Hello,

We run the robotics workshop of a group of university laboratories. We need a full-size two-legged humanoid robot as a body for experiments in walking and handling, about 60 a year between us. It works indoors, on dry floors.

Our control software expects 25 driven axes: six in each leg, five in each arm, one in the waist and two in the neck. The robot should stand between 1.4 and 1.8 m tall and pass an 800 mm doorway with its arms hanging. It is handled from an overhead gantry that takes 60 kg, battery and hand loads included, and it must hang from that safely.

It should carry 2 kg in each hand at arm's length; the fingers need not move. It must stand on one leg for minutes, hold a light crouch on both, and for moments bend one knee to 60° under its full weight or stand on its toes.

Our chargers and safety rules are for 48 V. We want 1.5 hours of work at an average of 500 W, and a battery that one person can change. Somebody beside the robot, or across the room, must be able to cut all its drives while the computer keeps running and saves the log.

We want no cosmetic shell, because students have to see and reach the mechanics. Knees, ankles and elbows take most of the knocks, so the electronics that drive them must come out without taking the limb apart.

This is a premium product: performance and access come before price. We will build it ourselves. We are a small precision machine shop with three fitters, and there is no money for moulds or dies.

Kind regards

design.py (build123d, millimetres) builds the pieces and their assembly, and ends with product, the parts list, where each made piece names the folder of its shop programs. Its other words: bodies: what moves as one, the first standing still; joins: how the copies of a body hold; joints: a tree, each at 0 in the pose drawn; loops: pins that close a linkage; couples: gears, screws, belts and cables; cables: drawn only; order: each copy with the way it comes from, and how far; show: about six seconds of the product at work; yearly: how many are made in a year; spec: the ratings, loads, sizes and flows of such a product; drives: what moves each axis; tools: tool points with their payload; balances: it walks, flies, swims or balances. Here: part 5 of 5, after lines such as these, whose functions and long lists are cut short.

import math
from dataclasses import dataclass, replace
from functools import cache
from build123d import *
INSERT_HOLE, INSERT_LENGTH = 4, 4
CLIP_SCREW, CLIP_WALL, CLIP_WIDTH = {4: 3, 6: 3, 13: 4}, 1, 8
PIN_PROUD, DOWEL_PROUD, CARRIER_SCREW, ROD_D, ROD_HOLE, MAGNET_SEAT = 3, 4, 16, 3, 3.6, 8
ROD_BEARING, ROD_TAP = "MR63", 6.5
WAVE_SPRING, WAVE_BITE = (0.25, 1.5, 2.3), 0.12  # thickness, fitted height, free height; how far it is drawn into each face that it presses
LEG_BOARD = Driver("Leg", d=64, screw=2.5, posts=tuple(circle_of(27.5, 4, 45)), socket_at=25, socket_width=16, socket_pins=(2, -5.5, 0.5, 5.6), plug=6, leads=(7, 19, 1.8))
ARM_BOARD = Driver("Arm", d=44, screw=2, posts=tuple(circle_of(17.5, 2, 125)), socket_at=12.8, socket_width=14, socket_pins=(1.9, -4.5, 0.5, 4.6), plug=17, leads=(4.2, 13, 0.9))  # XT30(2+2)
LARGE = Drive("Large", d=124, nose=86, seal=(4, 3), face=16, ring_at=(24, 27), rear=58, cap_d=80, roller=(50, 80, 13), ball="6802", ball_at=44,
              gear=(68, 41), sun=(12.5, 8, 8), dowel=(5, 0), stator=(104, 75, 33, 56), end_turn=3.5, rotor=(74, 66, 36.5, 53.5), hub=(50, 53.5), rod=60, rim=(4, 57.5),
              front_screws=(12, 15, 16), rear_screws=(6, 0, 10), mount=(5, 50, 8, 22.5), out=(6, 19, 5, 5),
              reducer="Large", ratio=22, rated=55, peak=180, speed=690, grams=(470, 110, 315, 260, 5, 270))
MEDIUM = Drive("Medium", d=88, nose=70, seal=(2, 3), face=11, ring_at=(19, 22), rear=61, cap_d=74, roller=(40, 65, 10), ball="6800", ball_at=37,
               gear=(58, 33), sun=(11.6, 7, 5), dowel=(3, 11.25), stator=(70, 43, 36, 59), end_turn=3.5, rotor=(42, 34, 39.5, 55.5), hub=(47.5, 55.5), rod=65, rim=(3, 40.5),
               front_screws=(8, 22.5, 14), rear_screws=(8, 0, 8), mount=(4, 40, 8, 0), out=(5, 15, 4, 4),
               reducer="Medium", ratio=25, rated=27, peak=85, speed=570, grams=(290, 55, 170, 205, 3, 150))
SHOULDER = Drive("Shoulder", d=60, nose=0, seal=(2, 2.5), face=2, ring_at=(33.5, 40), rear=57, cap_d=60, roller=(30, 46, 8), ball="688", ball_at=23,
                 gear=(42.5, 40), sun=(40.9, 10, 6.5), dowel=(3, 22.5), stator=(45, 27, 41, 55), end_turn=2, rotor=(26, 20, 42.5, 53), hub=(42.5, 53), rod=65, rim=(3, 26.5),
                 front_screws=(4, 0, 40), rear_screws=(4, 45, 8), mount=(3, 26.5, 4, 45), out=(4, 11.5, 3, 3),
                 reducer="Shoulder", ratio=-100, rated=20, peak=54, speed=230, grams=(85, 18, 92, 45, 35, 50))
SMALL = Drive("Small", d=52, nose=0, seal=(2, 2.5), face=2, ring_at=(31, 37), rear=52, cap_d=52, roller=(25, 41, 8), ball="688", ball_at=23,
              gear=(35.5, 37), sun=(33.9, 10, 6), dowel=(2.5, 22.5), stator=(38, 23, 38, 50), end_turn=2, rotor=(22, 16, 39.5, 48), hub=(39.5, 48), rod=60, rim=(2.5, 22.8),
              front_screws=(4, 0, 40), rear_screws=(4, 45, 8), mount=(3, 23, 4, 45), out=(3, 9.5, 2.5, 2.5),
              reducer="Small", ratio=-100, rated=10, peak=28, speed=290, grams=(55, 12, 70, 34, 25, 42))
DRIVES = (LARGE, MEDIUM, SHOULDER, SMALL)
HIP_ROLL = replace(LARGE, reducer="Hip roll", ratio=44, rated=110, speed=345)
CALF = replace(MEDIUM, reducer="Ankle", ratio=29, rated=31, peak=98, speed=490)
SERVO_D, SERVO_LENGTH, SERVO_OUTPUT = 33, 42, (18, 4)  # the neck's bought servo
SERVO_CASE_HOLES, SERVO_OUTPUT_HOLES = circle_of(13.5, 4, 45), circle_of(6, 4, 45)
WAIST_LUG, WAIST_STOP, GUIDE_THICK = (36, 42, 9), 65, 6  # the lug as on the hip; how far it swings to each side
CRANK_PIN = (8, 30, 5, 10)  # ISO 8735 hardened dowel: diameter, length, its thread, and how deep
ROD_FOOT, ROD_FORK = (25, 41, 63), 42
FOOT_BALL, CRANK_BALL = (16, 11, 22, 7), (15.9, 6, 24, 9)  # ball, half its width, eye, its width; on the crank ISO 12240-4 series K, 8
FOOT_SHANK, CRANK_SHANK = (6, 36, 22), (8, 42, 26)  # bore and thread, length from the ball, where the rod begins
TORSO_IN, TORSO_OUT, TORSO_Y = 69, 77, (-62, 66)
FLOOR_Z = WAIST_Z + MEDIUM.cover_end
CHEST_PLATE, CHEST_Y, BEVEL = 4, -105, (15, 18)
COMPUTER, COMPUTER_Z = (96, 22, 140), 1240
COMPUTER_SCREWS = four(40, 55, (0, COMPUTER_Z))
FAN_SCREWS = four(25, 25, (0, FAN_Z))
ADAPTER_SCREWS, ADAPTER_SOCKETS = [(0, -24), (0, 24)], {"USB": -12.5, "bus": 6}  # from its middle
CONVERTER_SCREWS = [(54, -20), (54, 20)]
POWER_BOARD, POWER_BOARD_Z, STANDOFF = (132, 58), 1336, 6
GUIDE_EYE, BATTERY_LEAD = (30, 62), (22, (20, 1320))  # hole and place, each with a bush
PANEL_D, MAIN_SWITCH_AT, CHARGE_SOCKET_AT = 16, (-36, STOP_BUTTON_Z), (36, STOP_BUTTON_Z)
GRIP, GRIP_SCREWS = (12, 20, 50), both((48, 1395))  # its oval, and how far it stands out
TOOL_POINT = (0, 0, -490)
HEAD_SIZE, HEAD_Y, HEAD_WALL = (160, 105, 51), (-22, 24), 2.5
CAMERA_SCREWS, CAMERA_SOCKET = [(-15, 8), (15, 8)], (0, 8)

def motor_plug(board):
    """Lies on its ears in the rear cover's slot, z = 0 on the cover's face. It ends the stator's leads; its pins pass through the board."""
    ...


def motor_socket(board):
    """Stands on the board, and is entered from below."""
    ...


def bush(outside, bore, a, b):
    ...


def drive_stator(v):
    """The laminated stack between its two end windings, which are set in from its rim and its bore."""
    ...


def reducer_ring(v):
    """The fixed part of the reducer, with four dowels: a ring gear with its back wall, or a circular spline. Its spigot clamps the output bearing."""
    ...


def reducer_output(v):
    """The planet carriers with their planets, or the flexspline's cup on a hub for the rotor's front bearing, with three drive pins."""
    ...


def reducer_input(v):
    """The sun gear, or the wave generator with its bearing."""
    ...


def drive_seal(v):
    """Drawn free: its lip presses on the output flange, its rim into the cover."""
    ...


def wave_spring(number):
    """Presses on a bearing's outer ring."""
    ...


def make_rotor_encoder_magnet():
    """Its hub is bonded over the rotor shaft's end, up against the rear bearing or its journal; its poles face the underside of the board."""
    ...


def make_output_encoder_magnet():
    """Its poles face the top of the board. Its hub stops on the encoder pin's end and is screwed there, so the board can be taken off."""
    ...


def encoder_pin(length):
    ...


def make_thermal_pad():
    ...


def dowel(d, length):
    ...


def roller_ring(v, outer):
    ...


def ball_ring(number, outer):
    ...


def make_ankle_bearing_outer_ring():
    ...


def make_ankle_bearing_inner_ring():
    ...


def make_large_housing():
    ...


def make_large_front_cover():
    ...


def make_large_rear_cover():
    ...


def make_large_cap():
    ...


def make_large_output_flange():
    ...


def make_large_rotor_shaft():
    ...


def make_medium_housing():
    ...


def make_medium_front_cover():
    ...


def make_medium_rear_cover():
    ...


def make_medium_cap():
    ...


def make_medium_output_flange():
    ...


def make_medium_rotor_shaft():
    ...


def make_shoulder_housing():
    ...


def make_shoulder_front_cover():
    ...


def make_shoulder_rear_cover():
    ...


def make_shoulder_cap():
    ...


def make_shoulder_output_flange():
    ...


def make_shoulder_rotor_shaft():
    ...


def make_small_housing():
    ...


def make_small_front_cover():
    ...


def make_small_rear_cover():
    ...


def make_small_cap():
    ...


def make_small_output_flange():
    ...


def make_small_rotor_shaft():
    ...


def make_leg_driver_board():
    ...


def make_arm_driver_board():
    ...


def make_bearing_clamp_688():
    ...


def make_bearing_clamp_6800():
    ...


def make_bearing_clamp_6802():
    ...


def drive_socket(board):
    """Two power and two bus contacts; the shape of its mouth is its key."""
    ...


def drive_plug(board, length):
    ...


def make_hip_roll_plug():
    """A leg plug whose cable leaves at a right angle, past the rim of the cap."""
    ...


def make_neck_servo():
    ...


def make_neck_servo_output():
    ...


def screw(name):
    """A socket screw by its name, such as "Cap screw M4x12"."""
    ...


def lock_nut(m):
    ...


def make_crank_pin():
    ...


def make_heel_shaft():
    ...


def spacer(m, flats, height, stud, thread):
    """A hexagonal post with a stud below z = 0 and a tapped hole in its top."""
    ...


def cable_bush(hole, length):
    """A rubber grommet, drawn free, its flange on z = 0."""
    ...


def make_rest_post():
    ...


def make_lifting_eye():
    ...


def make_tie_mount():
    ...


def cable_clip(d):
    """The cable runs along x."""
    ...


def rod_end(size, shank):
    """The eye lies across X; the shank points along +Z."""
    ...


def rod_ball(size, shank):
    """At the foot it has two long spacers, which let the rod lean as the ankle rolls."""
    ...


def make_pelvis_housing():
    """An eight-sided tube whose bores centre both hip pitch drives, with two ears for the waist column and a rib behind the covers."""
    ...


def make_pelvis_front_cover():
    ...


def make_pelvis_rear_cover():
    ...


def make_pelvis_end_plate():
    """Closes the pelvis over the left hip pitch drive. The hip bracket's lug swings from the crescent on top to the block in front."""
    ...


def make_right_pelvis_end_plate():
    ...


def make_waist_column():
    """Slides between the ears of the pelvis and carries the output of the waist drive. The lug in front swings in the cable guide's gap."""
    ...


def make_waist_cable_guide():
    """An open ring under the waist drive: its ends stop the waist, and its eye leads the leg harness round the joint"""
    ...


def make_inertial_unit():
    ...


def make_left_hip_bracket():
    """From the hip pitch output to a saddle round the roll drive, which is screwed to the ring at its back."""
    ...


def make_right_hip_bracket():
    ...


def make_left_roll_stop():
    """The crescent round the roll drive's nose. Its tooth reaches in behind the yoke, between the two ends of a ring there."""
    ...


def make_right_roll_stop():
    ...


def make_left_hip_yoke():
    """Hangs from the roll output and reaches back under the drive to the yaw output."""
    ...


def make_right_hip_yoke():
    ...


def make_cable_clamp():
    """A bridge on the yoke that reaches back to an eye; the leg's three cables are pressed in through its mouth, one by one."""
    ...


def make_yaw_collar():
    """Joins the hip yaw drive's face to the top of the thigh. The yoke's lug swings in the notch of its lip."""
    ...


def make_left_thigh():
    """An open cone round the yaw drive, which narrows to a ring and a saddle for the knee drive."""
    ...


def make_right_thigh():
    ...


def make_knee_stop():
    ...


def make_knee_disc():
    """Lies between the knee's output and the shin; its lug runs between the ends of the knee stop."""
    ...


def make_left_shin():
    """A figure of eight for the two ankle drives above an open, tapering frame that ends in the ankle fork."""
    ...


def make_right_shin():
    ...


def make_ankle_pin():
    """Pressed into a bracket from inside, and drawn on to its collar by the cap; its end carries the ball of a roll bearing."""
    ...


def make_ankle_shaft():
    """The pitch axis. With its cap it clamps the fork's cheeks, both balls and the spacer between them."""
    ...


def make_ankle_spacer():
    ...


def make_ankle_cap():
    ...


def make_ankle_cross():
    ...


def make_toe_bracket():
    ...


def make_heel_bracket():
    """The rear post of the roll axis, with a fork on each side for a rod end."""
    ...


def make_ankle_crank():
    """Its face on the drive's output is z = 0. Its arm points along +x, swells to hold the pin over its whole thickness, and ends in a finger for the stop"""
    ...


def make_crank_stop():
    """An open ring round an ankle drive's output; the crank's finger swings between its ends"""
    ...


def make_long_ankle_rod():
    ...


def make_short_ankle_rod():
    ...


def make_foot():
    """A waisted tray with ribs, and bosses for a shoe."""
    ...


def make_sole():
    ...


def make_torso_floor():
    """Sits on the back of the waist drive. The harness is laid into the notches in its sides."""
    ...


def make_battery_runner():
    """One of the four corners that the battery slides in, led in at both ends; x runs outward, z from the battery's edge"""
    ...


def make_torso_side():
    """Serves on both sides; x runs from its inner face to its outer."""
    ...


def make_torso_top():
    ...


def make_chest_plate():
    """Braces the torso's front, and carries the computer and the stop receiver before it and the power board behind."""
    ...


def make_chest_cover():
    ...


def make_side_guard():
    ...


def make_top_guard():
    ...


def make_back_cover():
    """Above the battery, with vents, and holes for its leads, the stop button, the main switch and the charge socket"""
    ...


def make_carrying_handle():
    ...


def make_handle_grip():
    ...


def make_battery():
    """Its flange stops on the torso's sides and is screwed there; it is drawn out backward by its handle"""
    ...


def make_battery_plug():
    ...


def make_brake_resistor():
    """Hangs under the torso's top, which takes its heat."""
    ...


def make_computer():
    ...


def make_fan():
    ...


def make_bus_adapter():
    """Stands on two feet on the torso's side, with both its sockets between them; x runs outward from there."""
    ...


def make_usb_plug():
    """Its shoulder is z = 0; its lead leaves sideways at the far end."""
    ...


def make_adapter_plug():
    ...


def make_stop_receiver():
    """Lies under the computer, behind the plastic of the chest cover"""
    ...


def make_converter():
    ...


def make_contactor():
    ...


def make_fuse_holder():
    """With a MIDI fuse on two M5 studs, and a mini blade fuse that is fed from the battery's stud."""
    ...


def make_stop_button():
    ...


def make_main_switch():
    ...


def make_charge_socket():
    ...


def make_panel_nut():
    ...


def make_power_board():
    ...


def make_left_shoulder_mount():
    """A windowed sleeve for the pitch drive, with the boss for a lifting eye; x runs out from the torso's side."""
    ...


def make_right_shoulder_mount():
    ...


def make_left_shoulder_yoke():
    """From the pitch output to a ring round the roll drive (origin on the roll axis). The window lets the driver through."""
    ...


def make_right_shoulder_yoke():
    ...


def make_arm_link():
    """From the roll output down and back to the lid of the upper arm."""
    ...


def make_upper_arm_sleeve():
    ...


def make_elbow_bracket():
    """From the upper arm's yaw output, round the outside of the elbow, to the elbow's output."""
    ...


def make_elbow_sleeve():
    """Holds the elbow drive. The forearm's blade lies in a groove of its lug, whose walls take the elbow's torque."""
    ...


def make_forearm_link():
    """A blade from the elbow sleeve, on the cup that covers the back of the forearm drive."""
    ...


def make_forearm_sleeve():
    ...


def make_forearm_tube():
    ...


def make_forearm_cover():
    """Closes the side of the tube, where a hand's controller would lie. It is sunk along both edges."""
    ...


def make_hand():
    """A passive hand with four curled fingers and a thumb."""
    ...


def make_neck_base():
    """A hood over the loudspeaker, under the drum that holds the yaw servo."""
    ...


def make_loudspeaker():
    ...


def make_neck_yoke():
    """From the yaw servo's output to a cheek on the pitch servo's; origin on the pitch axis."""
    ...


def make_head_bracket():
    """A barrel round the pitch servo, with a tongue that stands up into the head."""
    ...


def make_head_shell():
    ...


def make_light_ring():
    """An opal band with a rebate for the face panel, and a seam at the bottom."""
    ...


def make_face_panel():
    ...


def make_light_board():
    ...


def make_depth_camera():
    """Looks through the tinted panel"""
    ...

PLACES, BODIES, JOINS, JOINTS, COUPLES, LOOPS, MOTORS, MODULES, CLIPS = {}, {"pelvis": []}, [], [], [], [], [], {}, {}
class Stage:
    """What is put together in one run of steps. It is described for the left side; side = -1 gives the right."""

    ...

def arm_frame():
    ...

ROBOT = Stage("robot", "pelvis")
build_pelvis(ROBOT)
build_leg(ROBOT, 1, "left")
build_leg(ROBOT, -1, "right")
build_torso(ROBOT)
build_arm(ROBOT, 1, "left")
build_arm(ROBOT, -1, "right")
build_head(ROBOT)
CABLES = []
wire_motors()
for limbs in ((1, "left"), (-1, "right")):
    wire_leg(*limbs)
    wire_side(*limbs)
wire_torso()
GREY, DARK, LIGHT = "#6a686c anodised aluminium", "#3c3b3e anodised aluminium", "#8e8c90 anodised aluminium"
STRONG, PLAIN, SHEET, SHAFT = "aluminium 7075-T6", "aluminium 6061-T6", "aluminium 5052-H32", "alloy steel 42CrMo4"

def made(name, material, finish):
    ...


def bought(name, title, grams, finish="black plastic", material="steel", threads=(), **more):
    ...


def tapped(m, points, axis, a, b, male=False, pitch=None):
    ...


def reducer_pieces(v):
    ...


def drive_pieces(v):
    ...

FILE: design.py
def piece_list():
    pieces = reducer_pieces(HIP_ROLL) | reducer_pieces(CALF)
    for v in DRIVES:
        pieces |= drive_pieces(v)
    for material, finish, names in (
        (STRONG, DARK, ("Pelvis housing", "Pelvis end plate", "Right pelvis end plate", "Yaw collar", "Knee stop", "Left shoulder mount", "Right shoulder mount", "Elbow sleeve", "Forearm link", "Left hip yoke",
                        "Right hip yoke", "Forearm tube")),
        (STRONG, GREY, ("Waist column", "Left thigh", "Right thigh", "Left shin", "Right shin", "Knee disc", "Ankle cross", "Ankle crank", "Toe bracket", "Heel bracket",
                        "Left shoulder yoke", "Right shoulder yoke", "Arm link", "Elbow bracket")),
        (STRONG, LIGHT, ("Left hip bracket", "Right hip bracket", "Left roll stop", "Right roll stop")),
        (PLAIN, GREY, ("Foot", "Long ankle rod", "Short ankle rod", "Torso floor", "Torso side", "Torso top", "Neck yoke", "Head bracket")),
        (PLAIN, DARK, ("Upper arm sleeve", "Forearm sleeve")),
        (SHEET, DARK, ("Side guard", "Top guard", "Back cover", "Carrying handle", "Waist cable guide", "Crank stop")),
        (SHEET, LIGHT, ("Chest plate",)),
        ("PA12", "#747276 plastic", ("Chest cover", "Hand", "Pelvis front cover", "Pelvis rear cover")),
        ("PA12", "#3c3b3e plastic", ("Neck base", "Head shell", "Forearm cover", "Cable clamp", "Battery runner")),
        ("resin", "#eef8ff plastic", ("Light ring",)),
        ("acrylic", "#505052 plastic", ("Face panel",)),
        ("rubber", "black rubber", ("Sole",)),
        (SHAFT, "blackened steel", ("Ankle pin", "Ankle shaft", "Ankle spacer", "Ankle cap")),
        ("FR4", "green", ("Leg driver board", "Arm driver board", "Power board", "Light board")),
    ):
        for name in names:
            pieces |= made(name, material, finish)
    standards = {"Cap": "ISO4762", "Button": "ISO7380", "Countersunk": "ISO10642"}
    for name in PLACES:
        words = name.split()
        if words[1:2] == ["screw"]:
            pieces[name] = {"bought": f"{standards[words[0]]} {words[2]}", "finish": "#7c7a7e steel"}
        elif name.startswith("Bearing clamp"):
            pieces |= made(name, "stainless steel 304", "steel")
        elif words[:2] == ["Bearing", ROD_BEARING]:
            pieces |= bought(name, "shielded miniature ball bearing MR63ZZ, 3 x 6 x 2.5", 0.08 if words[2] == "inner" else 0.25, "steel")
        elif words[0] == "Bearing":
            pieces[name] = {"bought": f"BEARING {words[1]}"}
        elif name.startswith("Encoder pin"):
            length = int(words[2])
            pieces |= bought(name, f"ground shaft {ROD_D} h6 x {length}, tapped M2 at one end", 3.4, "steel", threads=tapped(2, [(0, 0)], "Z", length, length - ROD_TAP))
        elif words[0] == "Dowel":
            pieces[name] = {"bought": f"ISO2338 {words[1]}"}
        elif name.startswith("Wave spring"):
            pieces |= bought(name, f"wave spring washer for a {words[2]} bearing, {WAVE_SPRING[2]} high when free, 20 N at {WAVE_SPRING[1]}", 0.1, "steel", "spring steel", flexible=True)
    chest, servo_name = TORSO_Y[0] - CHEST_PLATE, "geared servo 33 mm, 24 V, 5 N m peak, with encoder and CAN driver"
    foot_shank, crank_shank = (tapped(m, [(0, 0)], "Z", length, reach - 8, male=True) for m, length, reach in (FOOT_SHANK, CRANK_SHANK))
    _, pin_length, m, deep = CRANK_PIN
    converter = dict(grams=140, finish=LIGHT, material="aluminium", threads=tapped(3, CONVERTER_SCREWS, "Z", FLOOR_Z, FLOOR_Z - 8))
    return {
        **pieces, "Lock nut": {"bought": "ISO4035 M6"}, "Crank lock nut": {"bought": "ISO4035 M8"}, "Washer M4": {"bought": "ISO7089 M4"}, "Washer M5": {"bought": "ISO7089 M5"},
        "Threaded insert": {"bought": "INSERT M3x4"}, "Runner insert": {"bought": "INSERT M4x8"},
        **bought("Crank pin", "hardened dowel ISO 8735 8 m6 x 30, tapped M5", 10, "steel", threads=tapped(m, [(0, 0)], "Z", pin_length, pin_length - deep)),
        **bought("Heel shaft", "hardened shaft 6 h6 x 84, tapped M4 at both ends", 17, "steel",
                 threads=tapped(4, [(0, 0)], "Z", 0, 7) + tapped(4, [(0, 0)], "Z", 2 * ROD_FORK, 2 * ROD_FORK - 7)),
        **bought("Handle grip", "oval bow handle 20 x 12, 96 between centres, M5", 105, DARK, "aluminium", tapped(5, [(x, 0) for x, _ in GRIP_SCREWS], "Y", 0, 12)),
        **bought("Brake resistor", "aluminium-clad resistor 3.3 ohm 50 W", 30, LIGHT, "aluminium"),
        **bought("Battery plug", "keyed anti-spark plug AS150U, 80 V 70 A, with four signal pins", 20, material="PA6"),
        **bought("Rotor encoder magnet", "nonius encoder disc 18, 16 pole pairs, on a steel hub bored 8 E9", 2, "steel"),
        **bought("Output encoder magnet", "nonius encoder disc 18, 16 pole pairs, on a steel hub for a shaft end of 3, with a hole for M2", 2, "steel"),
        **bought("Thermal pad", "thermal gap pad 20 x 5, 6 W/m K", 1, "#8fa3b8 plastic", "silicone rubber"),
        **bought("Drive socket", "keyed board socket XT30(2+2), 60 V 15 A, 30 A peak", 2, material="PA6"),
        **bought("Arm harness plug", "keyed cable plug XT30(2+2) with potted boot, 60 V 15 A, 30 A peak", 3, "#8e8c90 plastic", "PA6"),
        **bought("Leg drive socket", "keyed board socket 5.5 high, two power contacts of 40 A and two signal contacts, 120 V", 3, material="PA6"),
        **bought("Leg harness plug", "keyed cable plug, two power contacts of 40 A and two signal contacts, 120 V", 3, material="PA6"),
        **bought("Hip roll plug", "keyed cable plug with angled boot, two power contacts of 40 A and two signal contacts, 120 V", 4, material="PA6"),
        **bought("Leg motor plug", "keyed pin header, three pins of 30 A and two signal pins, 120 V", 2, material="PA6"),
        **bought("Leg motor socket", "bottom-entry board socket, three contacts of 30 A and two signal contacts, 120 V", 1, material="PA6"),
        **bought("Arm motor plug", "keyed pin header, three pins of 10 A and two signal pins, 120 V", 1, material="PA6"),
        **bought("Arm motor socket", "bottom-entry board socket, three contacts of 10 A and two signal contacts, 120 V", 0.5, material="PA6"),
        **bought("Neck servo", servo_name, 135, DARK, threads=tapped(2.5, SERVO_CASE_HOLES, "Z", SERVO_OUTPUT[1], SERVO_OUTPUT[1] + 7)),
        **bought("Neck servo output", servo_name, 15, "steel", threads=tapped(3, SERVO_OUTPUT_HOLES, "Z", 0, 8)),
        **bought("Foot rod end", "high-misalignment rod end M6, PTFE lined", 18, "steel", threads=foot_shank),
        **bought("Foot rod end ball", "high-misalignment rod end M6, PTFE lined", 13, "steel"),
        **bought("Crank rod end", "rod end SA8T/K, M8, PTFE lined", 24, "steel", threads=crank_shank), **bought("Crank rod end ball", "rod end SA8T/K, M8, PTFE lined", 10, "steel"),
        **bought("Ankle bearing outer ring", "spherical plain bearing GE10C", 6, "steel"), **bought("Ankle bearing inner ring", "spherical plain bearing GE10C", 6, "steel"),
        **bought("Lifting eye", "lifting eye bolt M8, 140 kg", 40, "blackened steel", threads=tapped(8, [(0, 0)], "Z", 0, -13, male=True)),
        **bought("Rest post", "stud foot M4, 9 x 13", 6, "blackened steel", threads=tapped(4, [(0, 0)], "Z", 0, -6, male=True)),
        **bought("Harness post", "hexagon spacer M4, 14 long", 4, "steel", threads=tapped(4, [(0, 0)], "Z", 0, -6, male=True) + tapped(4, [(0, 0)], "Z", 14, 6)),
        **bought("Board standoff", "hexagon spacer M3, 6 long", 1, "brass", "brass", tapped(3, [(0, 0)], "Z", 0, -4, male=True) + tapped(3, [(0, 0)], "Z", STANDOFF, 1)),
        **bought("Large cable bush", "rubber cable grommet for a 30 hole", 2, "black rubber", "rubber NBR"),
        **bought("Battery lead bush", "rubber cable grommet for a 22 hole", 1, "black rubber", "rubber NBR"),
        **{name: piece for d, m in CLIP_SCREW.items() for name, piece in bought(f"Cable clip {d}", f"nylon P-clip, bore {d}, for an M{m} screw", round(d / 10, 1), material="PA6").items()},
        **bought("Tie mount", "screw-on cable tie mount M3", 0.5, material="PA6"),
        **bought("Inertial unit", "9-axis inertial unit, CAN, 12 V 1 W", 60, LIGHT, "aluminium"),
        **bought("Battery", "lithium-ion battery pack 13S4P in an aluminium case, 48 V 20 Ah, 100 A peak, with protection board, thermistor, switch input and charge port", 4400, material="aluminium"),
        **bought("Computer", "embedded computer with GPU and heat sink, 12 V 40 W", 650, GREY, "aluminium",
                 tapped(3, COMPUTER_SCREWS, "Y", chest, chest - 8) + tapped(3, FAN_SCREWS, "Y", chest - COMPUTER[1], chest - COMPUTER[1] + 8)),
        **bought("Fan", "fan 60 x 10, 12 V 2 W", 30, material="PBT-GF30"),
        **bought("Bus adapter", "isolated USB to CAN FD adapter, 4 channels, 5 V", 90, LIGHT, "aluminium", tapped(3, ADAPTER_SCREWS, "X", 0, 9)),
        **bought("USB plug", "angled plug of a USB Type-C lead", 4, material="PA6"), **bought("Adapter plug", "cable plug JST PH, 9 ways", 0.5, "white plastic", "PA6"),
        **bought("Stop receiver", "radio emergency stop receiver, 12 V 1 W, with two safety relay contacts of 60 V 2 A and a start contact", 70, material="PA6"),
        **bought("24 V converter", "DC-DC converter 48 V to 24 V 120 W", **converter), **bought("12 V converter", "DC-DC converter 48 V to 12 V 120 W", **converter),
        **bought("Contactor", "DC contactor 100 A, coil 48 V", 150, material="PA6"), **bought("Fuse holder", "two-way fuse holder with MIDI fuse 58 V 60 A and mini blade fuse 58 V 7.5 A", 55, material="PA6"),
        **bought("Stop button", "emergency stop switch 22 mm, latching, 2 NC, 60 V 2 A", 45, "red plastic", "PA6", tapped(22, [(0, 0)], "Z", 0, -12, male=True, pitch=1)),
        **bought("Stop button nut", "panel nut M22x1", 4, material="PA6", threads=tapped(22, [(0, 0)], "Z", 0, 5, pitch=1)),
        **bought("Main switch", "latching push button 16 mm, 60 V 1 A", 12, "steel", threads=tapped(PANEL_D, [(0, 0)], "Z", 0, -12, male=True, pitch=1)),
        **bought("Charge socket", "keyed panel socket GX16, 2 poles, 125 V 7 A", 10, "steel", threads=tapped(PANEL_D, [(0, 0)], "Z", 0, -10, male=True, pitch=1)),
        **bought("Panel nut", "panel nut M16x1", 2, "steel", threads=tapped(PANEL_D, [(0, 0)], "Z", 0, 3, pitch=1)),
        **bought("Loudspeaker", "loudspeaker 48 x 20, 8 ohm 2 W", 12), **bought("Depth camera", "stereo depth camera, USB, 5 V 2 W", 60,
                                                                             threads=tapped(3, CAMERA_SCREWS, "Y", HEAD_Y[1] - HEAD_WALL, HEAD_Y[1] - HEAD_WALL - 7)),
    }


def copies(name, piece):
    return [place * piece for place in PLACES[name]]


def screws(name):
    return copies(name, screw(name))


def stride(lead, trail):
    return {f"{lead} hip pitch": -50, f"{lead} knee": 75, f"{lead} ankle pitch": -15, f"{trail} hip pitch": 0, f"{trail} knee": 0, f"{trail} ankle pitch": 0,
            f"{trail} shoulder pitch": -35, f"{trail} elbow": 70, f"{lead} shoulder pitch": 25, f"{lead} elbow": 20}


STAND = dict.fromkeys((drive["joint"] for drive in MOTORS), 0)
SHOW = [
    {"move": {**stride("left", "right"), "waist": 10, "left hip roll": 8, "left ankle roll": -8}, "seconds": 1},
    {"move": {**STAND, **stride("right", "left"), "waist": -10, "right hip roll": 8, "right hip yaw": 15, "right ankle roll": -8}, "seconds": 1.2},
    {"move": {**STAND, "waist": -20, "neck yaw": 35, "neck pitch": 15, "left shoulder pitch": -60, "left elbow": 45, "left forearm roll": 70, "left arm yaw": -20}, "seconds": 1.2},
    {"move": {**STAND, "neck yaw": -20, "neck pitch": -10, "right shoulder roll": 75, "right arm yaw": 85, "right elbow": 100, "right forearm roll": -60}, "seconds": 1.2},
    {"move": {"right elbow": 55}, "seconds": 0.5},
    {"move": STAND, "seconds": 1.2},
]

if __name__ == "__main__":
    assembly = Compound(children=[
        *copies("Large housing", make_large_housing()),  # Large housing
        *copies("Large stator", drive_stator(LARGE)),  # Large stator
        *copies("Large reducer ring", reducer_ring(LARGE)),  # Large reducer ring
        *copies("Large rotor shaft", make_large_rotor_shaft()),  # Large rotor shaft
        *copies("Large magnet rotor", bush(*LARGE.rotor)),  # Large magnet rotor
        *copies("Large rear cover", make_large_rear_cover()),  # Large rear cover
        *copies("Large reducer input", reducer_input(LARGE)),  # Large reducer input
        *copies("Large reducer output", reducer_output(LARGE)),  # Large reducer output
        *copies("Large roller bearing outer ring", roller_ring(LARGE, True)),  # Large roller bearing outer ring
        *copies("Large roller bearing inner ring", roller_ring(LARGE, False)),  # Large roller bearing inner ring
        *copies("Large front cover", make_large_front_cover()),  # Large front cover
        *copies("Large output seal", drive_seal(LARGE)),  # Large output seal
        *copies("Large output flange", make_large_output_flange()),  # Large output flange
        *copies("Large cap", make_large_cap()),  # Large cap
        *copies("Hip roll reducer ring", reducer_ring(HIP_ROLL)),  # Hip roll reducer ring
        *copies("Hip roll reducer input", reducer_input(HIP_ROLL)),  # Hip roll reducer input
        *copies("Hip roll reducer output", reducer_output(HIP_ROLL)),  # Hip roll reducer output
        *copies("Medium housing", make_medium_housing()),  # Medium housing
        *copies("Medium stator", drive_stator(MEDIUM)),  # Medium stator
        *copies("Medium reducer ring", reducer_ring(MEDIUM)),  # Medium reducer ring
        *copies("Medium rotor shaft", make_medium_rotor_shaft()),  # Medium rotor shaft
        *copies("Medium magnet rotor", bush(*MEDIUM.rotor)),  # Medium magnet rotor
        *copies("Medium rear cover", make_medium_rear_cover()),  # Medium rear cover
        *copies("Medium reducer input", reducer_input(MEDIUM)),  # Medium reducer input
        *copies("Medium reducer output", reducer_output(MEDIUM)),  # Medium reducer output
        *copies("Medium roller bearing outer ring", roller_ring(MEDIUM, True)),  # Medium roller bearing outer ring
        *copies("Medium roller bearing inner ring", roller_ring(MEDIUM, False)),  # Medium roller bearing inner ring
        *copies("Medium front cover", make_medium_front_cover()),  # Medium front cover
        *copies("Medium output seal", drive_seal(MEDIUM)),  # Medium output seal
        *copies("Medium output flange", make_medium_output_flange()),  # Medium output flange
        *copies("Medium cap", make_medium_cap()),  # Medium cap
        *copies("Ankle reducer ring", reducer_ring(CALF)),  # Ankle reducer ring
        *copies("Ankle reducer input", reducer_input(CALF)),  # Ankle reducer input
        *copies("Ankle reducer output", reducer_output(CALF)),  # Ankle reducer output
        *copies("Shoulder housing", make_shoulder_housing()),  # Shoulder housing
        *copies("Shoulder stator", drive_stator(SHOULDER)),  # Shoulder stator
        *copies("Shoulder reducer ring", reducer_ring(SHOULDER)),  # Shoulder reducer ring
        *copies("Shoulder rotor shaft", make_shoulder_rotor_shaft()),  # Shoulder rotor shaft
        *copies("Shoulder magnet rotor", bush(*SHOULDER.rotor)),  # Shoulder magnet rotor
        *copies("Shoulder rear cover", make_shoulder_rear_cover()),  # Shoulder rear cover
        *copies("Shoulder reducer input", reducer_input(SHOULDER)),  # Shoulder reducer input
        *copies("Shoulder reducer output", reducer_output(SHOULDER)),  # Shoulder reducer output
        *copies("Shoulder roller bearing outer ring", roller_ring(SHOULDER, True)),  # Shoulder roller bearing outer ring
        *copies("Shoulder roller bearing inner ring", roller_ring(SHOULDER, False)),  # Shoulder roller bearing inner ring
        *copies("Shoulder front cover", make_shoulder_front_cover()),  # Shoulder front cover
        *copies("Shoulder output seal", drive_seal(SHOULDER)),  # Shoulder output seal
        *copies("Shoulder output flange", make_shoulder_output_flange()),  # Shoulder output flange
        *copies("Shoulder cap", make_shoulder_cap()),  # Shoulder cap
        *copies("Small housing", make_small_housing()),  # Small housing
        *copies("Small stator", drive_stator(SMALL)),  # Small stator
        *copies("Small reducer ring", reducer_ring(SMALL)),  # Small reducer ring
        *copies("Small rotor shaft", make_small_rotor_shaft()),  # Small rotor shaft
        *copies("Small magnet rotor", bush(*SMALL.rotor)),  # Small magnet rotor
        *copies("Small rear cover", make_small_rear_cover()),  # Small rear cover
        *copies("Small reducer input", reducer_input(SMALL)),  # Small reducer input
        *copies("Small reducer output", reducer_output(SMALL)),  # Small reducer output
        *copies("Small roller bearing outer ring", roller_ring(SMALL, True)),  # Small roller bearing outer ring
        *copies("Small roller bearing inner ring", roller_ring(SMALL, False)),  # Small roller bearing inner ring
        *copies("Small front cover", make_small_front_cover()),  # Small front cover
        *copies("Small output seal", drive_seal(SMALL)),  # Small output seal
        *copies("Small output flange", make_small_output_flange()),  # Small output flange
        *copies("Small cap", make_small_cap()),  # Small cap
        *copies("Pelvis housing", make_pelvis_housing()),  # Pelvis housing
        *copies("Bearing 6802 outer ring", ball_ring("6802", True)),  # Bearing 6802 outer ring
        *copies("Bearing 6802 inner ring", ball_ring("6802", False)),  # Bearing 6802 inner ring
        *copies("Wave spring 6802", wave_spring("6802")),  # Wave spring 6802
        *copies("Rotor encoder magnet", make_rotor_encoder_magnet()),  # Rotor encoder magnet
        *copies("Output encoder magnet", make_output_encoder_magnet()),  # Output encoder magnet
        *copies("Thermal pad", make_thermal_pad()),  # Thermal pad
        *copies("Leg driver board", make_leg_driver_board()),  # Leg driver board
        *copies("Leg drive socket", drive_socket(LEG_BOARD)),  # Leg drive socket
        *copies("Leg harness plug", drive_plug(LEG_BOARD, LEG_BOARD.plug)),  # Leg harness plug

        *copies("Hip roll plug", make_hip_roll_plug()),  # Hip roll plug
        *copies("Leg motor plug", motor_plug(LEG_BOARD)),  # Leg motor plug
        *copies("Leg motor socket", motor_socket(LEG_BOARD)),  # Leg motor socket
        *copies("Bearing clamp 6802", make_bearing_clamp_6802()),  # Bearing clamp 6802
        *copies("Bearing clamp 6800", make_bearing_clamp_6800()),  # Bearing clamp 6800
        *copies("Bearing clamp 688", make_bearing_clamp_688()),  # Bearing clamp 688
        *copies("Bearing MR63 outer ring", ball_ring("MR63", True)),  # Bearing MR63 outer ring
        *copies("Bearing MR63 inner ring", ball_ring("MR63", False)),  # Bearing MR63 inner ring
        *copies("Pelvis end plate", make_pelvis_end_plate()),  # Pelvis end plate
        *copies("Right pelvis end plate", make_right_pelvis_end_plate()),  # Right pelvis end plate
        *copies("Pelvis front cover", make_pelvis_front_cover()),  # Pelvis front cover
        *copies("Pelvis rear cover", make_pelvis_rear_cover()),  # Pelvis rear cover
        *copies("Inertial unit", make_inertial_unit()),  # Inertial unit
        *copies("Rest post", make_rest_post()),  # Rest post
        *copies("Left hip bracket", make_left_hip_bracket()),  # Left hip bracket
        *copies("Left roll stop", make_left_roll_stop()),  # Left roll stop
        *copies("Left thigh", make_left_thigh()),  # Left thigh
        *copies("Knee stop", make_knee_stop()),  # Knee stop
        *copies("Knee disc", make_knee_disc()),  # Knee disc
        *copies("Bearing 6800 outer ring", ball_ring("6800", True)),  # Bearing 6800 outer ring
        *copies("Bearing 6800 inner ring", ball_ring("6800", False)),  # Bearing 6800 inner ring
        *copies("Wave spring 6800", wave_spring("6800")),  # Wave spring 6800
        *copies("Encoder pin 60", encoder_pin(60)),  # Encoder pin 60
        *copies("Encoder pin 65", encoder_pin(65)),  # Encoder pin 65
        *copies("Dowel 4x12", dowel(4, 12)),  # Dowel 4x12
        *copies("Dowel 6x16", dowel(6, 16)),  # Dowel 6x16
        *copies("Yaw collar", make_yaw_collar()),  # Yaw collar
        *copies("Left hip yoke", make_left_hip_yoke()),  # Left hip yoke
        *copies("Cable clamp", make_cable_clamp()),  # Cable clamp
        *copies("Harness post", spacer(4, 7, 14, 6, 8)),  # Harness post
        *copies("Left shin", make_left_shin()),  # Left shin
        *copies("Tie mount", make_tie_mount()),  # Tie mount
        *copies("Cable clip 4", cable_clip(4)),  # Cable clip 4
        *copies("Cable clip 6", cable_clip(6)),  # Cable clip 6
        *copies("Cable clip 13", cable_clip(13)),  # Cable clip 13
        *copies("Ankle crank", make_ankle_crank()),  # Ankle crank
        *copies("Crank stop", make_crank_stop()),  # Crank stop
        *copies("Crank pin", make_crank_pin()),  # Crank pin
        *copies("Foot", make_foot()),  # Foot
        *copies("Toe bracket", make_toe_bracket()),  # Toe bracket
        *copies("Heel bracket", make_heel_bracket()),  # Heel bracket
        *copies("Sole", make_sole()),  # Sole
        *copies("Ankle cross", make_ankle_cross()),  # Ankle cross
        *copies("Ankle bearing outer ring", make_ankle_bearing_outer_ring()),  # Ankle bearing outer ring
        *copies("Ankle bearing inner ring", make_ankle_bearing_inner_ring()),  # Ankle bearing inner ring
        *copies("Ankle pin", make_ankle_pin()),  # Ankle pin
        *copies("Ankle shaft", make_ankle_shaft()),  # Ankle shaft
        *copies("Ankle spacer", make_ankle_spacer()),  # Ankle spacer
        *copies("Ankle cap", make_ankle_cap()),  # Ankle cap
        *copies("Heel shaft", make_heel_shaft()),  # Heel shaft
        *copies("Washer M4", bush(9, 4.3, 0, 0.8)),  # Washer M4
        *copies("Washer M5", bush(10, 5.3, 0, 1)),  # Washer M5
        *copies("Long ankle rod", make_long_ankle_rod()),  # Long ankle rod
        *copies("Foot rod end", rod_end(FOOT_BALL, FOOT_SHANK)),  # Foot rod end
        *copies("Foot rod end ball", rod_ball(FOOT_BALL, FOOT_SHANK)),  # Foot rod end ball
        *copies("Lock nut", lock_nut(6)),  # Lock nut
        *copies("Crank lock nut", lock_nut(8)),  # Crank lock nut
        *copies("Crank rod end", rod_end(CRANK_BALL, CRANK_SHANK)),  # Crank rod end
        *copies("Crank rod end ball", rod_ball(CRANK_BALL, CRANK_SHANK)),  # Crank rod end ball
        *copies("Short ankle rod", make_short_ankle_rod()),  # Short ankle rod
        *copies("Right hip bracket", make_right_hip_bracket()),  # Right hip bracket
        *copies("Right roll stop", make_right_roll_stop()),  # Right roll stop
        *copies("Right thigh", make_right_thigh()),  # Right thigh
        *copies("Right hip yoke", make_right_hip_yoke()),  # Right hip yoke
        *copies("Right shin", make_right_shin()),  # Right shin
        *copies("Waist cable guide", make_waist_cable_guide()),  # Waist cable guide
        *copies("Large cable bush", cable_bush(GUIDE_EYE[0], GUIDE_THICK + 1)),  # Large cable bush
        *copies("Waist column", make_waist_column()),  # Waist column
        *copies("Torso floor", make_torso_floor()),  # Torso floor
        *copies("24 V converter", make_converter()),  # 24 V converter
        *copies("12 V converter", make_converter()),  # 12 V converter
        *copies("Torso side", make_torso_side()),  # Torso side
        *copies("Battery runner", make_battery_runner()),  # Battery runner
        *copies("Runner insert", bush(INSERT_HOLE + 1, 4, -8, 0)),  # Runner insert
        *copies("Left shoulder mount", make_left_shoulder_mount()),  # Left shoulder mount
        *copies("Bearing 688 outer ring", ball_ring("688", True)),  # Bearing 688 outer ring
        *copies("Bearing 688 inner ring", ball_ring("688", False)),  # Bearing 688 inner ring
        *copies("Wave spring 688", wave_spring("688")),  # Wave spring 688
        *copies("Arm driver board", make_arm_driver_board()),  # Arm driver board
        *copies("Drive socket", drive_socket(ARM_BOARD)),  # Drive socket
        *copies("Arm harness plug", drive_plug(ARM_BOARD, ARM_BOARD.plug)),  # Arm harness plug
        *copies("Arm motor plug", motor_plug(ARM_BOARD)),  # Arm motor plug
        *copies("Arm motor socket", motor_socket(ARM_BOARD)),  # Arm motor socket
        *copies("Lifting eye", make_lifting_eye()),  # Lifting eye
        *copies("Bus adapter", make_bus_adapter()),  # Bus adapter
        *copies("USB plug", make_usb_plug()),  # USB plug
        *copies("Adapter plug", make_adapter_plug()),  # Adapter plug
        *copies("Stop receiver", make_stop_receiver()),  # Stop receiver
        *copies("Right shoulder mount", make_right_shoulder_mount()),  # Right shoulder mount
        *copies("Torso top", make_torso_top()),  # Torso top
        *copies("Contactor", make_contactor()),  # Contactor
        *copies("Fuse holder", make_fuse_holder()),  # Fuse holder
        *copies("Battery", make_battery()),  # Battery
        *copies("Battery plug", make_battery_plug()),  # Battery plug
        *copies("Brake resistor", make_brake_resistor()),  # Brake resistor
        *copies("Chest plate", make_chest_plate()),  # Chest plate
        *copies("Computer", make_computer()),  # Computer
        *copies("Fan", make_fan()),  # Fan
        *copies("Board standoff", spacer(3, 5, STANDOFF, 4, 5)),  # Board standoff
        *copies("Power board", make_power_board()),  # Power board
        *copies("Chest cover", make_chest_cover()),  # Chest cover
        *copies("Threaded insert", bush(INSERT_HOLE, 3, -INSERT_LENGTH, 0)),  # Threaded insert
        *copies("Side guard", make_side_guard()),  # Side guard
        *copies("Top guard", make_top_guard()),  # Top guard
        *copies("Back cover", make_back_cover()),  # Back cover
        *copies("Battery lead bush", cable_bush(BATTERY_LEAD[0], 4)),  # Battery lead bush
        *copies("Stop button", make_stop_button()),  # Stop button
        *copies("Stop button nut", bush(29, 22, 0, 5)),  # Stop button nut
        *copies("Main switch", make_main_switch()),  # Main switch
        *copies("Charge socket", make_charge_socket()),  # Charge socket
        *copies("Panel nut", make_panel_nut()),  # Panel nut
        *copies("Carrying handle", make_carrying_handle()),  # Carrying handle
        *copies("Handle grip", make_handle_grip()),  # Handle grip
        *copies("Left shoulder yoke", make_left_shoulder_yoke()),  # Left shoulder yoke
        *copies("Upper arm sleeve", make_upper_arm_sleeve()),  # Upper arm sleeve
        *copies("Arm link", make_arm_link()),  # Arm link
        *copies("Elbow bracket", make_elbow_bracket()),  # Elbow bracket
        *copies("Elbow sleeve", make_elbow_sleeve()),  # Elbow sleeve
        *copies("Forearm sleeve", make_forearm_sleeve()),  # Forearm sleeve
        *copies("Forearm link", make_forearm_link()),  # Forearm link
        *copies("Forearm tube", make_forearm_tube()),  # Forearm tube
        *copies("Forearm cover", make_forearm_cover()),  # Forearm cover
        *copies("Hand", make_hand()),  # Hand
        *copies("Right shoulder yoke", make_right_shoulder_yoke()),  # Right shoulder yoke
        *copies("Neck base", make_neck_base()),  # Neck base
        *copies("Neck servo", make_neck_servo()),  # Neck servo
        *copies("Neck servo output", make_neck_servo_output()),  # Neck servo output
        *copies("Loudspeaker", make_loudspeaker()),  # Loudspeaker
        *copies("Neck yoke", make_neck_yoke()),  # Neck yoke
        *copies("Head bracket", make_head_bracket()),  # Head bracket
        *copies("Head shell", make_head_shell()),  # Head shell
        *copies("Depth camera", make_depth_camera()),  # Depth camera
        *copies("Light board", make_light_board()),  # Light board
        *copies("Light ring", make_light_ring()),  # Light ring
        *copies("Face panel", make_face_panel()),  # Face panel
        *screws("Button screw M2.5x8"),  # Button screw M2.5x8
        *screws("Button screw M3x5"),  # Button screw M3x5
        *screws("Button screw M3x6"),  # Button screw M3x6
        *screws("Button screw M3x8"),  # Button screw M3x8
        *screws("Button screw M3x10"),  # Button screw M3x10
        *screws("Button screw M3x25"),  # Button screw M3x25
        *screws("Button screw M4x6"),  # Button screw M4x6
        *screws("Button screw M4x8"),  # Button screw M4x8
        *screws("Button screw M4x10"),  # Button screw M4x10
        *screws("Button screw M4x12"),  # Button screw M4x12
        *screws("Button screw M4x16"),  # Button screw M4x16
        *screws("Button screw M4x20"),  # Button screw M4x20
        *screws("Button screw M5x8"),  # Button screw M5x8
        *screws("Button screw M5x16"),  # Button screw M5x16
        *screws("Cap screw M2x12"),  # Cap screw M2x12
        *screws("Cap screw M2.5x12"),  # Cap screw M2.5x12
        *screws("Cap screw M2.5x16"),  # Cap screw M2.5x16
        *screws("Cap screw M2.5x40"),  # Cap screw M2.5x40
        *screws("Cap screw M3x6"),  # Cap screw M3x6
        *screws("Cap screw M3x8"),  # Cap screw M3x8
        *screws("Cap screw M3x10"),  # Cap screw M3x10
        *screws("Cap screw M3x12"),  # Cap screw M3x12
        *screws("Cap screw M3x14"),  # Cap screw M3x14
        *screws("Cap screw M3x16"),  # Cap screw M3x16
        *screws("Cap screw M3x20"),  # Cap screw M3x20
        *screws("Cap screw M3x40"),  # Cap screw M3x40
        *screws("Cap screw M4x10"),  # Cap screw M4x10
        *screws("Cap screw M4x12"),  # Cap screw M4x12
        *screws("Cap screw M4x16"),  # Cap screw M4x16
        *screws("Cap screw M4x20"),  # Cap screw M4x20
        *screws("Cap screw M4x25"),  # Cap screw M4x25
        *screws("Cap screw M4x30"),  # Cap screw M4x30
        *screws("Cap screw M5x12"),  # Cap screw M5x12
        *screws("Cap screw M5x16"),  # Cap screw M5x16
        *screws("Cap screw M5x25"),  # Cap screw M5x25
        *screws("Cap screw M6x12"),  # Cap screw M6x12
        *screws("Cap screw M6x16"),  # Cap screw M6x16
        *screws("Cap screw M6x20"),  # Cap screw M6x20
        *screws("Cap screw M6x25"),  # Cap screw M6x25
        *screws("Countersunk screw M2x6"),  # Countersunk screw M2x6
        *screws("Countersunk screw M2x8"),  # Countersunk screw M2x8
        *screws("Countersunk screw M2.5x8"),  # Countersunk screw M2.5x8
        *screws("Countersunk screw M3x10"),  # Countersunk screw M3x10
        *screws("Countersunk screw M5x12"),  # Countersunk screw M5x12
        *screws("Countersunk screw M6x20"),  # Countersunk screw M6x20
    ])

product = {
    "name": "Full-size bipedal humanoid robot",
    "yearly": 60,
    "pieces": piece_list(),
    "bodies": BODIES,
    "joins": JOINS,
    "joints": JOINTS,
    "loops": LOOPS,
    "couples": COUPLES,
    "drives": MOTORS,
    "tools": [{"on": f"Hand-{k + 1}", "at": Stage("", "", arm_frame(), side).point(*TOOL_POINT), "payload_kg": 2} for k, side in enumerate((1, -1))],
    "balances": True,
    "cables": CABLES,
    "order": ROBOT.steps,
    "show": SHOW,
    "spec": {"size": [None, None, 1600], "grams": 50000, "volts": 48, "watts": 500, "run_hours": 1.5},
}
